We want to build an inline gas purifier: a tubular one that works at room temperature with no power, for the gas panels that feed analysers and small process tools. Customers buy 99.999% nitrogen, argon, helium, neon, krypton or methane, and that isn't clean enough. We need water, oxygen, CO, CO2, hydrogen and organics each under 1 ppb at the outlet, and no particles bigger than 5 nm. Size it for 100 standard litres a minute, losing under 0.5 bar with 7 bar gauge in the line. The line can reach 12 bar gauge, and installers pull full vacuum for the leak test. Helium leakage has to stay under 1e-9 mbar l/s. A unit should last a year at an average draw of 10 standard litres a minute, with about 1 ppm oxygen and 2 ppm water in the feed. Then it comes back to us for regeneration.

It goes into existing panels. Their clamps hold 4 inch tube (101.6 mm), and there is 550 mm of length for the unit as delivered. Both connections are 1/4 inch male face seals, 9/16-18 UNF with a 4.6 mm bore, in line on the axis. Keep it under 7 kg so one person can hold it up and fit it with ordinary spanners. The room is indoors, 18 to 30 °C. It may sit on a shelf for six months first and must still be fully active. Nobody should be able to mistake the flow direction.

We expect about 1,000 a year. This is a premium product, so purity and reliability come before cost. We're a clean-gas equipment shop with finishing, welding, sheet work, CNC machining and a cleanroom. We also have the usual outside suppliers for castings, pressings, forgings, plastics, springs, sintered metal, printing and treatments.

## Design

**What the panel and the gas demand**

- The line can reach 12 bar. I design for 15 bar gauge, with a 22.5 bar proof test. On a bore near 98 mm, 15 bar pushes each end with about 11 kN.
- I size the flow at 120 standard l/min for margin. At 7 bar gauge that is about 250 cm³/s of actual gas.
- A year at 10 l/min is 5.3 million litres. It brings in about 5.3 litres of oxygen and 8.5 g of water.
- The media must be activated hot, at up to 370 °C, after the vessel is closed. Everything inside must therefore be metal or mineral.
- A valve opened too fast can put several bar across the beds for a moment. I take 5 bar for their support.

**Design decisions**

1. **A welded vessel.** A bolted joint would let us change the media. A flange for 4 inch tube is about 152 mm across, and a pair 20 mm thick adds about 3 kg, which breaks the 7 kg limit. It also adds a large seal that can leak. I weld both ends and regenerate the media with gas through the ports.

2. **A 2 mm shell in 316L.** The clamps fix the outside at 101.6 mm. With a 97.6 mm bore, hoop stress at 15 bar is 1.5 × 97.6 / (2 × 2) = 37 MPa. Honing gives the round, smooth bore that the sliding screen and retaining ring need.

3. **Flat turned heads.** A dished end would be about 24 mm deep and would still need a welded-in spring seat and filter holder. A turned head does all of this in 16 mm. It is 10 mm thick at the spring seat and 5 mm at the port. A groove beside the seam leaves a skirt about 3 mm thick next to the 2 mm tube, so the weld does not face a solid plate. The groove leaves 3.5 mm of metal under it. I estimate 93 MPa beside the seam at 15 bar, still to be tested. Both ends use the same head.

4. **Catalyst first, then molecular sieve.** Nickel on silica binds oxygen, CO and hydrogen at room temperature. 13X sieve then takes water, CO2 and organics, including any water formed upstream. The catalyst gets 207 mm (1.55 litres) and the sieve 125 mm (0.93 litres). At 120 l/min the gas spends about 6 s in the first volume and 4 s in the second. The year's load is 4 litres of oxygen per kg of catalyst and 1.4% of the sieve's weight in water.

5. **A spring to take up settling.** Tight packing alone is simpler, but 3% settling over 332 mm opens a 10 mm void, where grains rub to dust and gas finds a short cut. A spring of 4 mm wire, 64 mm across, presses a sliding mesh screen on the catalyst. It is 68 mm long free and 28 mm fitted, so at 4 N/mm it gives 160 N. After 10 mm of settling it still gives 120 N. Both beds weigh 19 N.

6. **A ring without a groove.** A fibre felt separates the beds, and a bore circlip holds down its rim. A standard groove is 1.75 mm deep and would leave only 0.25 mm of shell wall. The ring is 100.5 mm free, so it closes by 2.9 mm and grips by friction. I estimate 160 N, which holds only about 0.2 bar of reverse drop. A vacuum pump on the inlet can put 1 bar under it, or 750 N. A laser seam through the shell wall therefore fixes the ring over 300° of its rim. At 1 mm wide the seam has about 255 mm² and sees 3 MPa.

7. **A support for the fast valve.** A 6 mm perforated plate carries the beds above the filter. Its 37 holes of 6 mm leave webs of at least 6 mm. At 5 bar plus spring and bed weight, a simply supported plate with half its section left sees about 86 MPa. At 3 mm thick it would see about 340 MPa and yield.

8. **Filter area in little height.** A porous cup 76 mm across and 36 mm high has about 130 cm². Four hollow discs in the same space have about 375 cm². They sit on a stem that is blind at the top and welded at both hub ends, so no gas passes round the filter. Sixteen 3 mm cross holes give 113 mm², against 16.6 mm² in the port.

9. **Ports welded from the gas side.** Each port enters its head from inside until a 23 mm lip bears on the land. Pressure pushes the lip against the head, and the weld closes the gap on the gas side. Outside, no weld bead obstructs the 15.8 mm hexagon, which takes a second spanner and keeps tightening torque off the weld.

10. **Metal-sealed shipping caps.** Plastic plugs would let air in over six months and use up the catalyst. Each steel cap presses a blind nickel gasket on the port's bead. About 18 N m gives about 9.5 kN with a silvered thread. A 1.2 mm cross hole lets a helium probe reach the seal.

11. **Direction seen from all round.** A 76 × 115 mm label covers about 85° of the shell. It is printed with a black flow arrow 100 mm long, and leaves 150 mm or more of body at each end for clamps. From the back nobody sees it, and it does not survive regeneration. Six arrows 70 mm long are therefore etched round the shell at the same height, one of them under the label. They are 0.1 mm deep, which leaves 1.9 mm of wall at 39 MPa.

**How each piece is made at 1,000 a year**

- Shell: saw 316L tube, face both ends square, hone, electropolish, etch the arrows and wash.
- Heads: turn from 316L bar, groove included, and electropolish. The pilot, weld face, spring seat and recess share one setup, so they run true.
- Ports: turn from cold-drawn 316L bar, mill the hexagon and polish the bead.
- Caps: turn from strain-hardened 316 hexagon bar, then silver the thread and floor.
- Stem: turn and cross-drill before boring, so burrs do not stay on the clean side.
- Bed support: laser-cut 316L plate, tumbled.
- Bed spring: coil from 17-7PH, an age-hardening relative of 301 spring steel, grind the ends and age.
- Label: printed and laser-cut PET film.

**Bought parts**

- Two nickel gaskets and a 95 × 3 mm stainless bore circlip
- Porous 316L: inlet frit 50 × 3 mm, two mesh screens, fibre felt and the 3 nm filter stack
- 13X sieve and nickel catalyst

**Closing the vessel in the right order**

1. Weld a port into the inlet head, then the frit that covers it.
2. Weld the stem to the other port, pass that port through the outlet head from inside and weld the lip. Slide on the filter stack and weld both its ends.
3. From the shell's outlet end, to which its arrows point, weld in the lower screen and then the support. Weld on the outlet head.
4. Pour and vibrate the sieve. Fit the felt and ring. Laser-weld the ring through the shell wall, with argon inside.
5. Pour, vibrate and level the catalyst. Add the upper screen and spring, hold the inlet head down and weld it.
6. Cap the ports, buff and wash. Then proof-test and helium-test.
7. Activate and test the outlet gas. Fit the caps with new gaskets under argon.
8. Apply the label last, because PET would not survive activation. Each regeneration needs a new one.

**Check against the brief**

| Target | Verdict |
|---|---|
| Each impurity under 1 ppb | To be tested at 120 l/min in each of the six gases |
| No particles over 5 nm | Element rated 3 nm; to be tested |
| Under 0.5 bar drop | To be tested; velocity head in a port is only about 0.01 bar with nitrogen and 0.03 bar with krypton, the densest gas |
| 12 bar gauge | Designed for 15; head stress to be tested |
| Full vacuum | Met by the vessel; a long tube of this section buckles at about 34 bar. Pump from the outlet, to spare the felt. Installers may pump from the inlet too. The ring is welded for that, but before release ring and felt must be tested together at 1 bar of reverse drop |
| Helium leakage | To be tested on every unit |
| One year's life | To be tested with the media |
| Regeneration | Planned through the ports; purity after it is to be tested on a spent unit |
| 4 inch clamps | Met, 101.6 mm |
| 550 mm length | Met, 493.4 mm over the caps |
| Under 7 kg | Met, about 6 kg |
| Face-seal ports | Met, on one axis |
| 18 to 30 °C, no power | No power: met. Rated 15 to 35 °C; purity at both limits to be tested |
| Six months on the shelf | To be tested |
| Ordinary spanners | Met; hexagons 15.8 and 19.05 mm |
| Direction nobody can mistake | Missed as worded; both ports are alike, so only the arrows on the label and round the shell show the way. Only unlike ports would prevent a swap, so would the buyer give up one male face seal for that? |
| Cost | Not costed |

**Weak spots**

The model does not yet have the feed line's heat-shut valve.

- The felt is untested against reverse drop, and a fast vent through the inlet could put more than 1 bar across it. The unit must be vented through its outlet.
- The ring's weld joins two steels within the pressure wall. Its depth and soundness must be checked on cut samples before release.
- Cap torque is an estimate until tested.
- The spring's push reaches the sieve only through the catalyst and felt, and wall friction and the ring take part of it. The welded ring cannot follow the sieve down, and 3% settling of its 125 mm would leave the felt's rim loose, up to about 4 mm below the ring. Whether the sieve stays tight and the felt's rim still keeps the beds apart must be tested by shaking.
- The spring may lose some load during activation. Measure it afterwards.
- The frit and filter need their own fast-opening test.
- Air let in during installation uses up catalyst, so the caps come off under flowing inert gas. Air fed by mistake at 120 l/min brings 25 litres of oxygen a minute, which can heat the nickel with about 9 kW and weaken the shell under pressure. Protection from that is still missed. Before release, the feed line needs a valve that the shell's heat shuts without power, at a temperature found by test; it takes room in the panel. Whether it shuts before the shell weakens, wherever along the catalyst the heat starts, is still to be tested.
- The media cannot be changed in the field, and every reopened joint needs a new gasket.

design.py (build123d, millimetres) builds the pieces and their assembly, and ends with product, the parts list, where each made piece names the folder of its shop programs. Its other words: bodies: what moves as one, the first standing still; joins: how the copies of a body hold; joints: a tree, each at 0 in the pose drawn; flexible: thin and springy; stops: copies that meet at the end of a range; springs: their two ends; order: each copy with the way it comes from, and how far; show: about six seconds of the product at work; stands: false if it is held, hung or bolted down; mounted: what a wall, door or bench holds; comes_out: pulls right out; in_place: wound, tied or threaded where it sits; yearly: how many are made in a year; spec: the ratings, loads, sizes and flows of such a product.

FILE: design.py
from math import degrees, radians, tan

from build123d import *


# Body
BODY_D = 101.6
BODY_L = 442
WALL = 2  # as honed
BORE = BODY_D - 2 * WALL
RIM = 5  # from each end to its weld seam
RIM_R = 1.5
SHELL_L = BODY_L - 2 * RIM
WELD_PLAY = 0.1  # in seats that are welded
PILOT_L, PILOT_T = 1, 0.8  # a lip that centres a butt joint and melts into its root
EDGE = 0.5  # chamfers

# Head, from its outer face inward
HEAD_H = 16
PILOT_D, PILOT_Z = BORE - WELD_PLAY, RIM + PILOT_L
GROOVE_R = 2.5  # leaves a thin skirt to weld to, and the weld's root open to the purge gas
GROOVE_D = PILOT_D - 2 * (PILOT_T + GROOVE_R)
SEAT_D, SEAT_Z = 76, 10  # the bed spring stands here
SEAT_FOOT_D = SEAT_D + 2 * (SEAT_Z - PILOT_Z)
BOSS_D = 54.5  # centres the bed spring
FRIT_D, FRIT_T = 50, 3
RECESS_D, SHELF_Z = FRIT_D + 0.3, HEAD_H - FRIT_T
CONE_D, WELL_D = 47, 36  # spreads the gas over the frit
HOLE_D, LAND = 20, 5

# Face seal 1/4 in, thread 9/16-18 UNF
THREAD_D, PITCH = 14.29, 1.411
GAS_D = 4.6
BEAD_D, BEAD_H, BEAD_R = 7.85, 0.4, 2
NOSE_D, NOSE_L = 12.2, 4.8
MALE_L, FEMALE_L = 15.7, 12.7
GASKET_D, GASKET_T = 11.9, 0.7  # blind, so that the shipping cap needs no bead of its own

# Port, from the head's outer face outward
PORT_AF, PORT_CORNERS, PORT_HEX_H = 15.8, 18, 6  # takes a 5/8 in or 16 mm spanner
TIP_Z = PORT_HEX_H + MALE_L
RELIEF_W = 2.5
THREAD_FROM, THREAD_TO = PORT_HEX_H + RELIEF_W, TIP_Z - NOSE_L
LEAD_IN = (THREAD_D - NOSE_D) / 2
COLLAR_D = HOLE_D - WELD_PLAY
LIP_D, LIP_H = 23, 2  # bears on the head under pressure, and is welded to it on the gas side
STUB_L, FLARE_L = 10, 8

# Cap, from its mouth
CAP_AF, CAP_CORNERS = 19.05, 21.5
CAP_H, CAP_HEX_H = 16, 13
CAP_CHAMFER = (CAP_CORNERS - CAP_AF) / 2 * tan(radians(30))
CROWN_D, CROWN_R = 17.5, 2
TEST_D, TEST_Z = 1.2, 9.5  # for the helium probe
MOUTH_D, CAP_THREAD_L, CORE_D = 14.6, 8, 12.8
POCKET_D, POCKET_H, FUNNEL_L = 12.4, 0.7, 1.5  # a cone leads the gasket from the core into its pocket
OUTLET_CAP_TURN = 45  # where its thread draws tight

# Filter stack and stem
DISCS, DISC_D, DISC_T, DISC_SKIN, DISC_PITCH = 4, 76, 6, 1.5, 9
POSTS, POST_D, POST_X = 8, 4, 23  # hold each disc's skins apart
HUB_D, HUB_BORE, HUB_RELIEF_D, HUB_LIP = 18, 14, 15.5, 1
STACK_H = DISCS * DISC_PITCH
DISC_LEVELS = [(i + 0.5) * DISC_PITCH for i in range(DISCS)]
STEM_D, STEM_BORE = HUB_BORE - WELD_PLAY, 10
STUB_PILOT_D = STEM_BORE - WELD_PLAY
FLARE_D = STUB_PILOT_D - 2 * PILOT_T
SHOULDER_Z, SHOULDER_H = 10, 2
STEM_L = SHOULDER_Z + STACK_H + 3
STEM_DEPTH, DRILL_POINT = STEM_L - 3, 140
CROSS_D = 3

# Bed support
SUPPORT_D, SUPPORT_T = 92, 6
LUGS, LUG_W, LUG_D = 6, 16, BORE - 0.4
FILTER_CLEAR = 2  # above the stem
VENT_D, VENT_PITCH, VENT_RINGS = 6, 12, 3
VENTS = [(0, 0)] + [tuple(p.position)[:2] for i in range(1, VENT_RINGS + 1) for p in PolarLocations(i * VENT_PITCH, 6 * i)]

# Retaining ring, DIN 472 95 x 3: 100.5 across when free
RING_D = BORE  # as fitted
RING_T, RING_BACK, RING_END, RING_GAP = 3, 8.1, 4.9, 9
EYE_D, EYE_ANGLE, EAR = 3.5, 11, 8.8

# Bed spring, 4 N/mm and 160 N as fitted
SPRING_D, SPRING_WIRE, SPRING_COILS = 64, 4, 3
SPRING_FREE, SPRING_L = 68, 28

# Media
SCREEN_D, SCREEN_T = BORE - 0.3, 1.7
ADSORBENT_H, FELT_T = 125, 1.5

# Label
LABEL_W, LABEL_H, LABEL_T, LABEL_R = 76, 115, 0.25, 1.5
LABEL_UP = 177  # lower edge above the outlet end
LABEL_ARC = degrees(LABEL_W / ((BODY_D + LABEL_T) / 2))

# Flow arrows, etched round the shell
ARROWS, ARROW_L, ARROW_W, ARROW_HEAD, ARROW_SHAFT, ARROW_DEPTH = 6, 70, 26, 26, 10, 0.1
ARROW_UP = 210  # tip above the outlet end, clear of the retaining ring's weld

# Heights in the product
MOUTH_Z = TIP_Z + GASKET_T - FEMALE_L
OUTLET_Z = MOUTH_Z + CAP_H
INLET_Z = OUTLET_Z + BODY_L
SUPPORT_Z = OUTLET_Z + STUB_L + STEM_L + FILTER_CLEAR
ADSORBENT_Z = SUPPORT_Z + SUPPORT_T + SCREEN_T
RING_Z = ADSORBENT_Z + ADSORBENT_H + FELT_T
SPRING_Z = INLET_Z - SEAT_Z - SPRING_L
CATALYST_H = SPRING_Z - SCREEN_T - RING_Z

ON_BASE = (Align.CENTER, Align.CENTER, Align.MIN)


def steps(*rows):
    """Half section of a turned piece, from (diameter, z) corners."""
    return [(d / 2, z) for d, z in rows]


def disc(d, h):
    with BuildPart() as part:
        Cylinder(d / 2, h, align=ON_BASE)
    return part.part


def make_shell():
    """A tube with etched arrows that point to its outlet end."""
    tip = ARROW_UP - RIM
    half = steps((ARROW_W, tip + ARROW_HEAD), (ARROW_SHAFT, tip + ARROW_HEAD), (ARROW_SHAFT, tip + ARROW_L))
    with BuildPart() as shell:
        Cylinder(BODY_D / 2, SHELL_L, align=ON_BASE)
        for i in range(ARROWS):
            with BuildSketch(Plane.XZ.rotated((0, 0, i * 360 / ARROWS)).offset(BODY_D / 3)):
                Polygon([(0, tip), *half, *[(-x, z) for x, z in reversed(half)]], align=None)
            extrude(amount=BODY_D / 3, mode=Mode.SUBTRACT)
        Cylinder(BODY_D / 2 - ARROW_DEPTH, SHELL_L, align=ON_BASE)  # fills the arrows up to their floor
        Hole(BORE / 2)
    return shell.part


def make_head():
    """A flat end with a skirt for the butt weld, and a boss that carries the frit and centres the spring."""
    with BuildPart() as head:
        with BuildSketch(Plane.XZ) as section:
            Polygon(steps((HOLE_D, 0), (BODY_D, 0), (BODY_D, RIM), (PILOT_D, RIM), (PILOT_D, PILOT_Z), (SEAT_FOOT_D, PILOT_Z),
                          (SEAT_D, SEAT_Z), (BOSS_D, SEAT_Z), (BOSS_D, HEAD_H - EDGE), (BOSS_D - 2 * EDGE, HEAD_H),
                          (RECESS_D, HEAD_H), (RECESS_D, SHELF_Z), (CONE_D, SHELF_Z), (WELL_D, LAND), (HOLE_D, LAND)), align=None)
            fillet(section.vertices().group_by(Axis.Y)[0].sort_by(Axis.X)[-1], RIM_R)
            with Locations((GROOVE_D / 2, PILOT_Z)):
                Circle(GROOVE_R, mode=Mode.SUBTRACT)
        revolve(axis=Axis.Z)
    return head.part


def make_port():
    """Face seal 1/4 male, with a spanner hexagon, a collar, a weld lip and a stub whose bore flares."""
    end = -STUB_L - PILOT_L
    with BuildPart() as port:
        with BuildSketch(Plane.XZ):
            Polygon(steps((GAS_D, end + FLARE_L), (FLARE_D, end), (STUB_PILOT_D, end), (STUB_PILOT_D, -STUB_L),
                          (STEM_D, -STUB_L), (STEM_D, -LAND - LIP_H),
                          (LIP_D, -LAND - LIP_H), (LIP_D, -LAND), (COLLAR_D, -LAND), (COLLAR_D, 0),
                          (PORT_CORNERS, 0), (PORT_CORNERS, PORT_HEX_H - EDGE), (PORT_AF, PORT_HEX_H), (NOSE_D, PORT_HEX_H),
                          (NOSE_D, THREAD_FROM), (THREAD_D, THREAD_FROM + LEAD_IN), (THREAD_D, THREAD_TO - LEAD_IN),
                          (NOSE_D, THREAD_TO), (NOSE_D, TIP_Z - BEAD_H), (GAS_D, TIP_Z - BEAD_H)), align=None)
            with Locations((BEAD_D / 2, TIP_Z - BEAD_R)):
                Circle(BEAD_R)
        revolve(axis=Axis.Z)
        Hole(GAS_D / 2)
        with BuildSketch():
            Circle(COLLAR_D / 2)
            RegularPolygon(PORT_AF / 2, 6, major_radius=False, mode=Mode.SUBTRACT)
        extrude(amount=PORT_HEX_H, mode=Mode.SUBTRACT)
    return port.part


def make_cap():
    """Face seal 1/4 female; its silvered floor slides on a blind gasket and presses it on the port's bead."""
    run_out, pocket = CAP_THREAD_L + (THREAD_D - CORE_D) / 2 * tan(radians(30)), FEMALE_L - POCKET_H
    with BuildPart() as cap:
        with BuildSketch(Plane.XZ) as section:
            Polygon(steps((MOUTH_D, 0), (CAP_AF, 0), (CAP_CORNERS, CAP_CHAMFER), (CAP_CORNERS, CAP_HEX_H - CAP_CHAMFER),
                          (CAP_AF, CAP_HEX_H), (CROWN_D, CAP_HEX_H), (CROWN_D, CAP_H), (0, CAP_H), (0, FEMALE_L),
                          (POCKET_D, FEMALE_L), (POCKET_D, pocket), (CORE_D, pocket - FUNNEL_L), (CORE_D, run_out),
                          (THREAD_D, CAP_THREAD_L), (THREAD_D, (MOUTH_D - THREAD_D) / 2)), align=None)
            fillet(section.vertices().group_by(Axis.Y)[-1].sort_by(Axis.X)[-1], CROWN_R)
        revolve(axis=Axis.Z)
        with BuildSketch():
            RegularPolygon(CAP_AF / 2, 6, major_radius=False)
        extrude(amount=CAP_H, mode=Mode.INTERSECT)
        with Locations(Pos(0, 0, TEST_Z) * Rot(X=90)):
            Hole(TEST_D / 2)
    return cap.part


def make_filter_stem():
    """Blind at the top; four cross holes drain each filter disc."""
    point = STEM_BORE / 2 / tan(radians(DRILL_POINT / 2))
    with BuildPart() as stem:
        with BuildSketch(Plane.XZ):
            Polygon(steps((STEM_BORE, 0), (STEM_D, 0), (STEM_D, SHOULDER_Z - SHOULDER_H), (HUB_D, SHOULDER_Z - SHOULDER_H),
                          (HUB_D, SHOULDER_Z), (STEM_D, SHOULDER_Z), (STEM_D, STEM_L - EDGE), (STEM_D - 2 * EDGE, STEM_L),
                          (0, STEM_L), (0, STEM_DEPTH), (STEM_BORE, STEM_DEPTH - point)), align=None)
        revolve(axis=Axis.Z)
        with Locations([(0, 0, SHOULDER_Z + z) for z in DISC_LEVELS]), Locations(Rot(X=90), Rot(Y=90)):
            Hole(CROSS_D / 2)
    return stem.part


def make_filter_stack():
    """Hollow sintered discs, beam-welded hub to hub; gas flows from outside in. Only a weld lip at each end meets the stem."""
    with BuildPart() as stack:
        with BuildSketch(Plane.XZ):
            with Locations((0, STACK_H / 2)):
                Rectangle(HUB_D, STACK_H)
            with Locations([(0, z) for z in DISC_LEVELS]):
                SlotOverall(DISC_D, DISC_T)
                SlotOverall(DISC_D - 2 * DISC_SKIN, DISC_T - 2 * DISC_SKIN, mode=Mode.SUBTRACT)
            with Locations((0, STACK_H / 2)):
                Rectangle(HUB_RELIEF_D, STACK_H - 2 * HUB_LIP, mode=Mode.SUBTRACT)
            split(bisect_by=Plane.YZ.offset(HUB_BORE / 2))
        revolve(axis=Axis.Z)
        with Locations([(0, 0, z) for z in DISC_LEVELS]), PolarLocations(POST_X, POSTS):
            Cylinder(POST_D / 2, DISC_T - DISC_SKIN)
    return stack.part


def make_bed_support():
    """A perforated plate that keeps the beds off the filter; its lugs are welded to the shell."""
    with BuildPart() as support:
        with BuildSketch():
            Circle(SUPPORT_D / 2)
            with PolarLocations(SUPPORT_D / 2, LUGS):
                Rectangle(LUG_W, LUG_W)
            Circle(LUG_D / 2, mode=Mode.INTERSECT)
            with Locations(VENTS):
                Circle(VENT_D / 2, mode=Mode.SUBTRACT)
        extrude(amount=SUPPORT_T)
    return support.part


def make_retaining_ring():
    """A circlip that spreads against the plain bore and holds down the felt's rim."""
    ears = PolarLocations((RING_D - EAR) / 2, 2, -EYE_ANGLE, 2 * EYE_ANGLE, endpoint=True).locations
    with BuildPart() as ring:
        with BuildSketch():
            Circle(RING_D / 2)
            with Locations(((RING_BACK - RING_END) / 2, 0)):
                Circle((RING_D - RING_BACK - RING_END) / 2, mode=Mode.SUBTRACT)
            with Locations(ears):
                Rectangle(EAR, EAR + EYE_D)
                Circle(EYE_D / 2, mode=Mode.SUBTRACT)
            Circle(RING_D / 2, mode=Mode.INTERSECT)
            Rectangle(RING_D, RING_GAP, align=(Align.MIN, Align.CENTER), mode=Mode.SUBTRACT)
        extrude(amount=RING_T)
    return ring.part


def make_bed_spring():
    """Presses the upper screen on the catalyst, and follows it as the beds settle."""
    with BuildPart() as spring:
        Cylinder(SPRING_D / 2, SPRING_L, align=ON_BASE)
        Hole(SPRING_D / 2 - SPRING_WIRE)
    return spring.part


def make_gasket():
    return disc(GASKET_D, GASKET_T)  # 0.78 thick when new, and drawn as thin as it is under the bead


def make_inlet_frit():
    return disc(FRIT_D, FRIT_T)


def make_screen():
    return disc(SCREEN_D, SCREEN_T)


def make_separator_felt():
    return disc(BORE, FELT_T)  # cut to 98 and drawn with its rim crushed to the bore


def make_adsorbent_bed():
    return disc(BORE, ADSORBENT_H)  # the beads as one body


def make_catalyst_bed():
    with BuildPart() as bed:
        Cylinder(BORE / 2, CATALYST_H, align=ON_BASE)  # the grains as one body
        add(make_retaining_ring(), mode=Mode.SUBTRACT)
    return bed.part


def make_label():
    with BuildPart() as label:
        with BuildSketch(Plane.XZ.rotated((0, 0, -90 - LABEL_ARC / 2))), Locations((BODY_D / 2, 0)):
            Rectangle(LABEL_T, LABEL_H, align=Align.MIN)
        revolve(axis=Axis.Z, revolution_arc=LABEL_ARC)
        fillet(label.edges().sort_by(SortBy.LENGTH)[:4], LABEL_R)
    return label.part


if __name__ == "__main__":
    inlet, outlet = Pos(0, 0, INLET_Z), Pos(0, 0, OUTLET_Z) * Rot(X=180)
    head, port, gasket, cap, screen = make_head(), make_port(), make_gasket(), make_cap(), make_screen()
    assembly = Compound(children=[
        Pos(0, 0, OUTLET_Z + RIM) * make_shell(),  # Shell-1
        *[end * Rot(X=180) * head for end in (inlet, outlet)],  # Head
        *[end * port for end in (inlet, outlet)],  # Port
        *[end * Pos(0, 0, TIP_Z) * gasket for end in (inlet, outlet)],  # Gasket
        inlet * Pos(0, 0, MOUTH_Z) * cap,  # Cap-1
        outlet * Pos(0, 0, MOUTH_Z) * Rot(Z=OUTLET_CAP_TURN) * cap,  # Cap-2
        Pos(0, 0, INLET_Z - HEAD_H) * make_inlet_frit(),  # Inlet frit-1
        Pos(0, 0, SPRING_Z) * make_bed_spring(),  # Bed spring-1
        Pos(0, 0, SPRING_Z - SCREEN_T) * screen,  # Screen-2
        Pos(0, 0, RING_Z) * make_catalyst_bed(),  # Catalyst bed-1
        Pos(0, 0, RING_Z) * make_retaining_ring(),  # Retaining ring-1
        Pos(0, 0, RING_Z - FELT_T) * make_separator_felt(),  # Separator felt-1
        Pos(0, 0, ADSORBENT_Z) * make_adsorbent_bed(),  # Adsorbent bed-1
        Pos(0, 0, SUPPORT_Z + SUPPORT_T) * screen,  # Screen-1
        Pos(0, 0, SUPPORT_Z) * make_bed_support(),  # Bed support-1
        Pos(0, 0, OUTLET_Z + STUB_L + SHOULDER_Z) * make_filter_stack(),  # Filter stack-1
        Pos(0, 0, OUTLET_Z + STUB_L) * make_filter_stem(),  # Filter stem-1
        Pos(0, 0, OUTLET_Z + LABEL_UP) * make_label(),  # Label-1
    ])

SS = "stainless steel 316L"
UP, DOWN = [0, 0, 1], [0, 0, -1]
BAR = 15
CAP_OFF = 10 * 360  # the cap is clear of the bead


def unf(male, start, end):
    return [{"male": male, "d": THREAD_D, "pitch": PITCH, "from": [0, 0, start], "to": [0, 0, end]}]


def put(copy, way, travel):
    return {"put": [copy], "from": way, "travel": travel}


product = {
    "name": "Ambient-temperature tubular gas purifier",
    "yearly": 1000,
    "pieces": {
        "Shell": {"folder": "shell", "material": SS, "finish": "polished stainless"},
        "Head": {"folder": "head", "material": SS, "finish": "polished stainless"},
        "Port": {"folder": "port", "material": SS, "finish": "polished stainless", "threads": unf(True, THREAD_TO, THREAD_FROM)},  # cold-drawn bar
        "Cap": {"folder": "cap", "material": "stainless steel 316", "finish": "stainless", "threads": unf(False, 0, CAP_THREAD_L)},  # strain-hardened bar, yield 515 MPa
        "Filter stem": {"folder": "filter_stem", "material": SS, "finish": "stainless"},
        "Bed support": {"folder": "bed_support", "material": SS, "finish": "stainless"},
        "Bed spring": {"folder": "bed_spring", "material": "stainless spring steel 301", "finish": "stainless"},
        "Label": {"folder": "label", "material": "PET", "finish": "white plastic", "flexible": True},  # printed with a black arrow, 100 long, that points to the outlet
        "Retaining ring": {"bought": "bore circlip DIN 472 95 x 3, stainless PH 15-7 Mo", "material": "stainless steel 17-4PH", "finish": "stainless", "grams": 43, "flexible": True},
        "Gasket": {"bought": "blind metal gasket for 1/4 face seal, annealed nickel", "material": "nickel alloy 200", "finish": "silver", "grams": 0.8},
        # Gas passes through these six porous pieces, which are drawn solid
        "Inlet frit": {"bought": "porous sintered 316L filter disc 50 x 3, 20 micron", "material": SS, "finish": "stainless", "grams": 29},
        "Filter stack": {"bought": "porous sintered 316L filter element, 4 hollow discs 76 x 6, 3 nm", "material": SS, "finish": "stainless", "grams": 280},
        "Screen": {"bought": "porous 316L wire mesh filter disc, five layers sintered, 1.7 thick, 100 micron", "material": SS, "finish": "stainless", "grams": 62},
        "Separator felt": {"bought": "porous 316L fibre felt filter disc, 0.1 micron", "material": SS, "finish": "stainless", "grams": 25},
        "Adsorbent bed": {"bought": "porous filter media: 13X molecular sieve beads 0.7, 0.93 litres", "material": "zeolite granules", "finish": "#d8c9a3", "grams": 610},
        "Catalyst bed": {"bought": "porous filter media: nickel catalyst extrudate 1.6, 1.55 litres", "material": "nickel on silica granules", "finish": "#303030", "grams": 1310},
    },
    # Each gasket lies loose in its cap's pocket and is taken off with the cap
    "bodies": {"vessel": ["Shell-1"], "inlet cap": ["Cap-1", "Gasket-1"], "outlet cap": ["Cap-2", "Gasket-2"]},
    "joins": [
        *[[f"Head-{i}", "Shell-1", "weld"] for i in (1, 2)],  # orbital TIG butt weld, right through and with argon behind it; blended flush
        *[[f"Port-{i}", f"Head-{i}", "weld"] for i in (1, 2)],  # TIG fillet all round the lip, on the gas side
        ["Inlet frit-1", "Head-1", "weld"],  # TIG, all round
        ["Filter stem-1", "Port-2", "weld"],  # TIG butt weld, turned under the torch
        ["Filter stack-1", "Filter stem-1", "weld"],  # laser, all round both end hubs, so that little heat reaches the discs
        ["Screen-1", "Shell-1", "weld"],  # laser, flush and all round, from the outlet end, on a plug that centres it and sets its depth
        ["Bed support-1", "Shell-1", "weld"],  # a 2 mm TIG fillet under each lug
        ["Retaining ring-1", "Shell-1", "weld"],  # sprung against the bore, then one laser seam through the shell wall from outside, over 300 degrees and clear of the ring's gap; blended flush
        ["Label-1", "Shell-1", "glue"],  # self-adhesive
    ],
    "joints": [  # 0 is sealed: 25 degrees past finger-tight, about 18 N m
        {"name": "inlet cap", "type": "screw", "on": "vessel", "moves": "inlet cap", "at": [0, 0, INLET_Z + MOUTH_Z], "axis": UP,
         "pitch": PITCH, "range": [0, CAP_OFF], "comes_out": True},
        {"name": "outlet cap", "type": "screw", "on": "vessel", "moves": "outlet cap", "at": [0, 0, OUTLET_Z - MOUTH_Z], "axis": DOWN,
         "pitch": PITCH, "range": [0, CAP_OFF], "comes_out": True},
    ],
    "stops": [{"joint": "inlet cap", "at": 0, "between": ["Gasket-1", "Port-1"]},
              {"joint": "outlet cap", "at": 0, "between": ["Gasket-2", "Port-2"]}],
    "springs": [{"copy": "Bed spring-1", "from": ["vessel", [0, 0, SPRING_Z + SPRING_L]], "to": ["vessel", [0, 0, SPRING_Z]]}],
    "order": [
        {"group": "stem", "steps": [{"put": ["Port-2"]}, put("Filter stem-1", UP, 20)]},
        {"group": "outlet", "steps": [{"put": ["Head-2"]}, put("@stem", UP, 50), put("Filter stack-1", UP, STEM_L)]},
        {"group": "inlet", "steps": [{"put": ["Head-1"]}, put("Port-1", DOWN, 50), put("Inlet frit-1", DOWN, 20)]},
        {"group": "upper cap", "steps": [{"put": ["Cap-1"]}, put("Gasket-1", DOWN, 20)]},
        {"group": "lower cap", "steps": [{"put": ["Cap-2"]}, put("Gasket-2", UP, 20)]},
        {"put": ["Shell-1"]},
        put("Screen-1", DOWN, 80),
        put("Bed support-1", DOWN, 80),
        put("@outlet", DOWN, 80),
        {"put": ["Adsorbent bed-1"], "in_place": "poured"},  # vibrated until it sinks no further
        put("Separator felt-1", UP, SHELL_L),
        put("Retaining ring-1", UP, SHELL_L),  # held shut by its eyes on a flat plunger, pressed on the felt and let go; the plunger's depth and turn place the weld
        {"put": ["Catalyst bed-1"], "in_place": "poured"},  # vibrated, and levelled within 2 mm
        put("Screen-2", UP, 50),  # slides in the bore
        put("Bed spring-1", UP, 50),
        put("@inlet", UP, 60),  # held down between centres for the weld; then buffed with the ports capped, washed and leak-tested
        put("@upper cap", UP, 30),  # the media are activated last, and the unit goes from its purge lines to its caps in an argon glove box
        put("@lower cap", DOWN, 30),
        put("Label-1", [0, -1, 0], 30),
    ],
    "show": [{"move": {"inlet cap": CAP_OFF}, "seconds": 2}, {"move": {"outlet cap": CAP_OFF}, "seconds": 2},
             {"move": {"inlet cap": 0, "outlet cap": 0}, "seconds": 2}],
    "stands": False,
    "mounted": ["Shell-1"],  # in the gas panel's pipe clamps
    "spec": {
        "size": [BODY_D, BODY_D, INLET_Z + OUTLET_Z], "grams": 6000, "bar": BAR, "range_c": [15, 35], "watts": 0,
        "mates": [["Port-1", "face seal 1/4 male", [0, 0, INLET_Z + TIP_Z], UP],
                  ["Port-2", "face seal 1/4 male", [0, 0, OUTLET_Z - TIP_Z], DOWN]],
        "wetted": ["Shell-1", "Head-1", "Head-2", "Port-1", "Port-2", "Gasket-1", "Gasket-2", "Inlet frit-1", "Catalyst bed-1",
                   "Bed spring-1", "Retaining ring-1", "Separator felt-1", "Adsorbent bed-1", "Screen-1", "Screen-2", "Bed support-1",
                   "Filter stack-1", "Filter stem-1"],
        "meets": ["N2", "Ar", "He", "Ne", "Kr", "CH4"],
        "loads": [{"in": "Shell-1", "bar": BAR}],
        "flows": [{"of": "nitrogen", "bar": BAR, "in": [0, 0, INLET_Z + THREAD_TO], "out": [0, 0, OUTLET_Z - THREAD_TO], "bore": GAS_D}],  # 120 standard litres a minute, with the caps off
    },
}
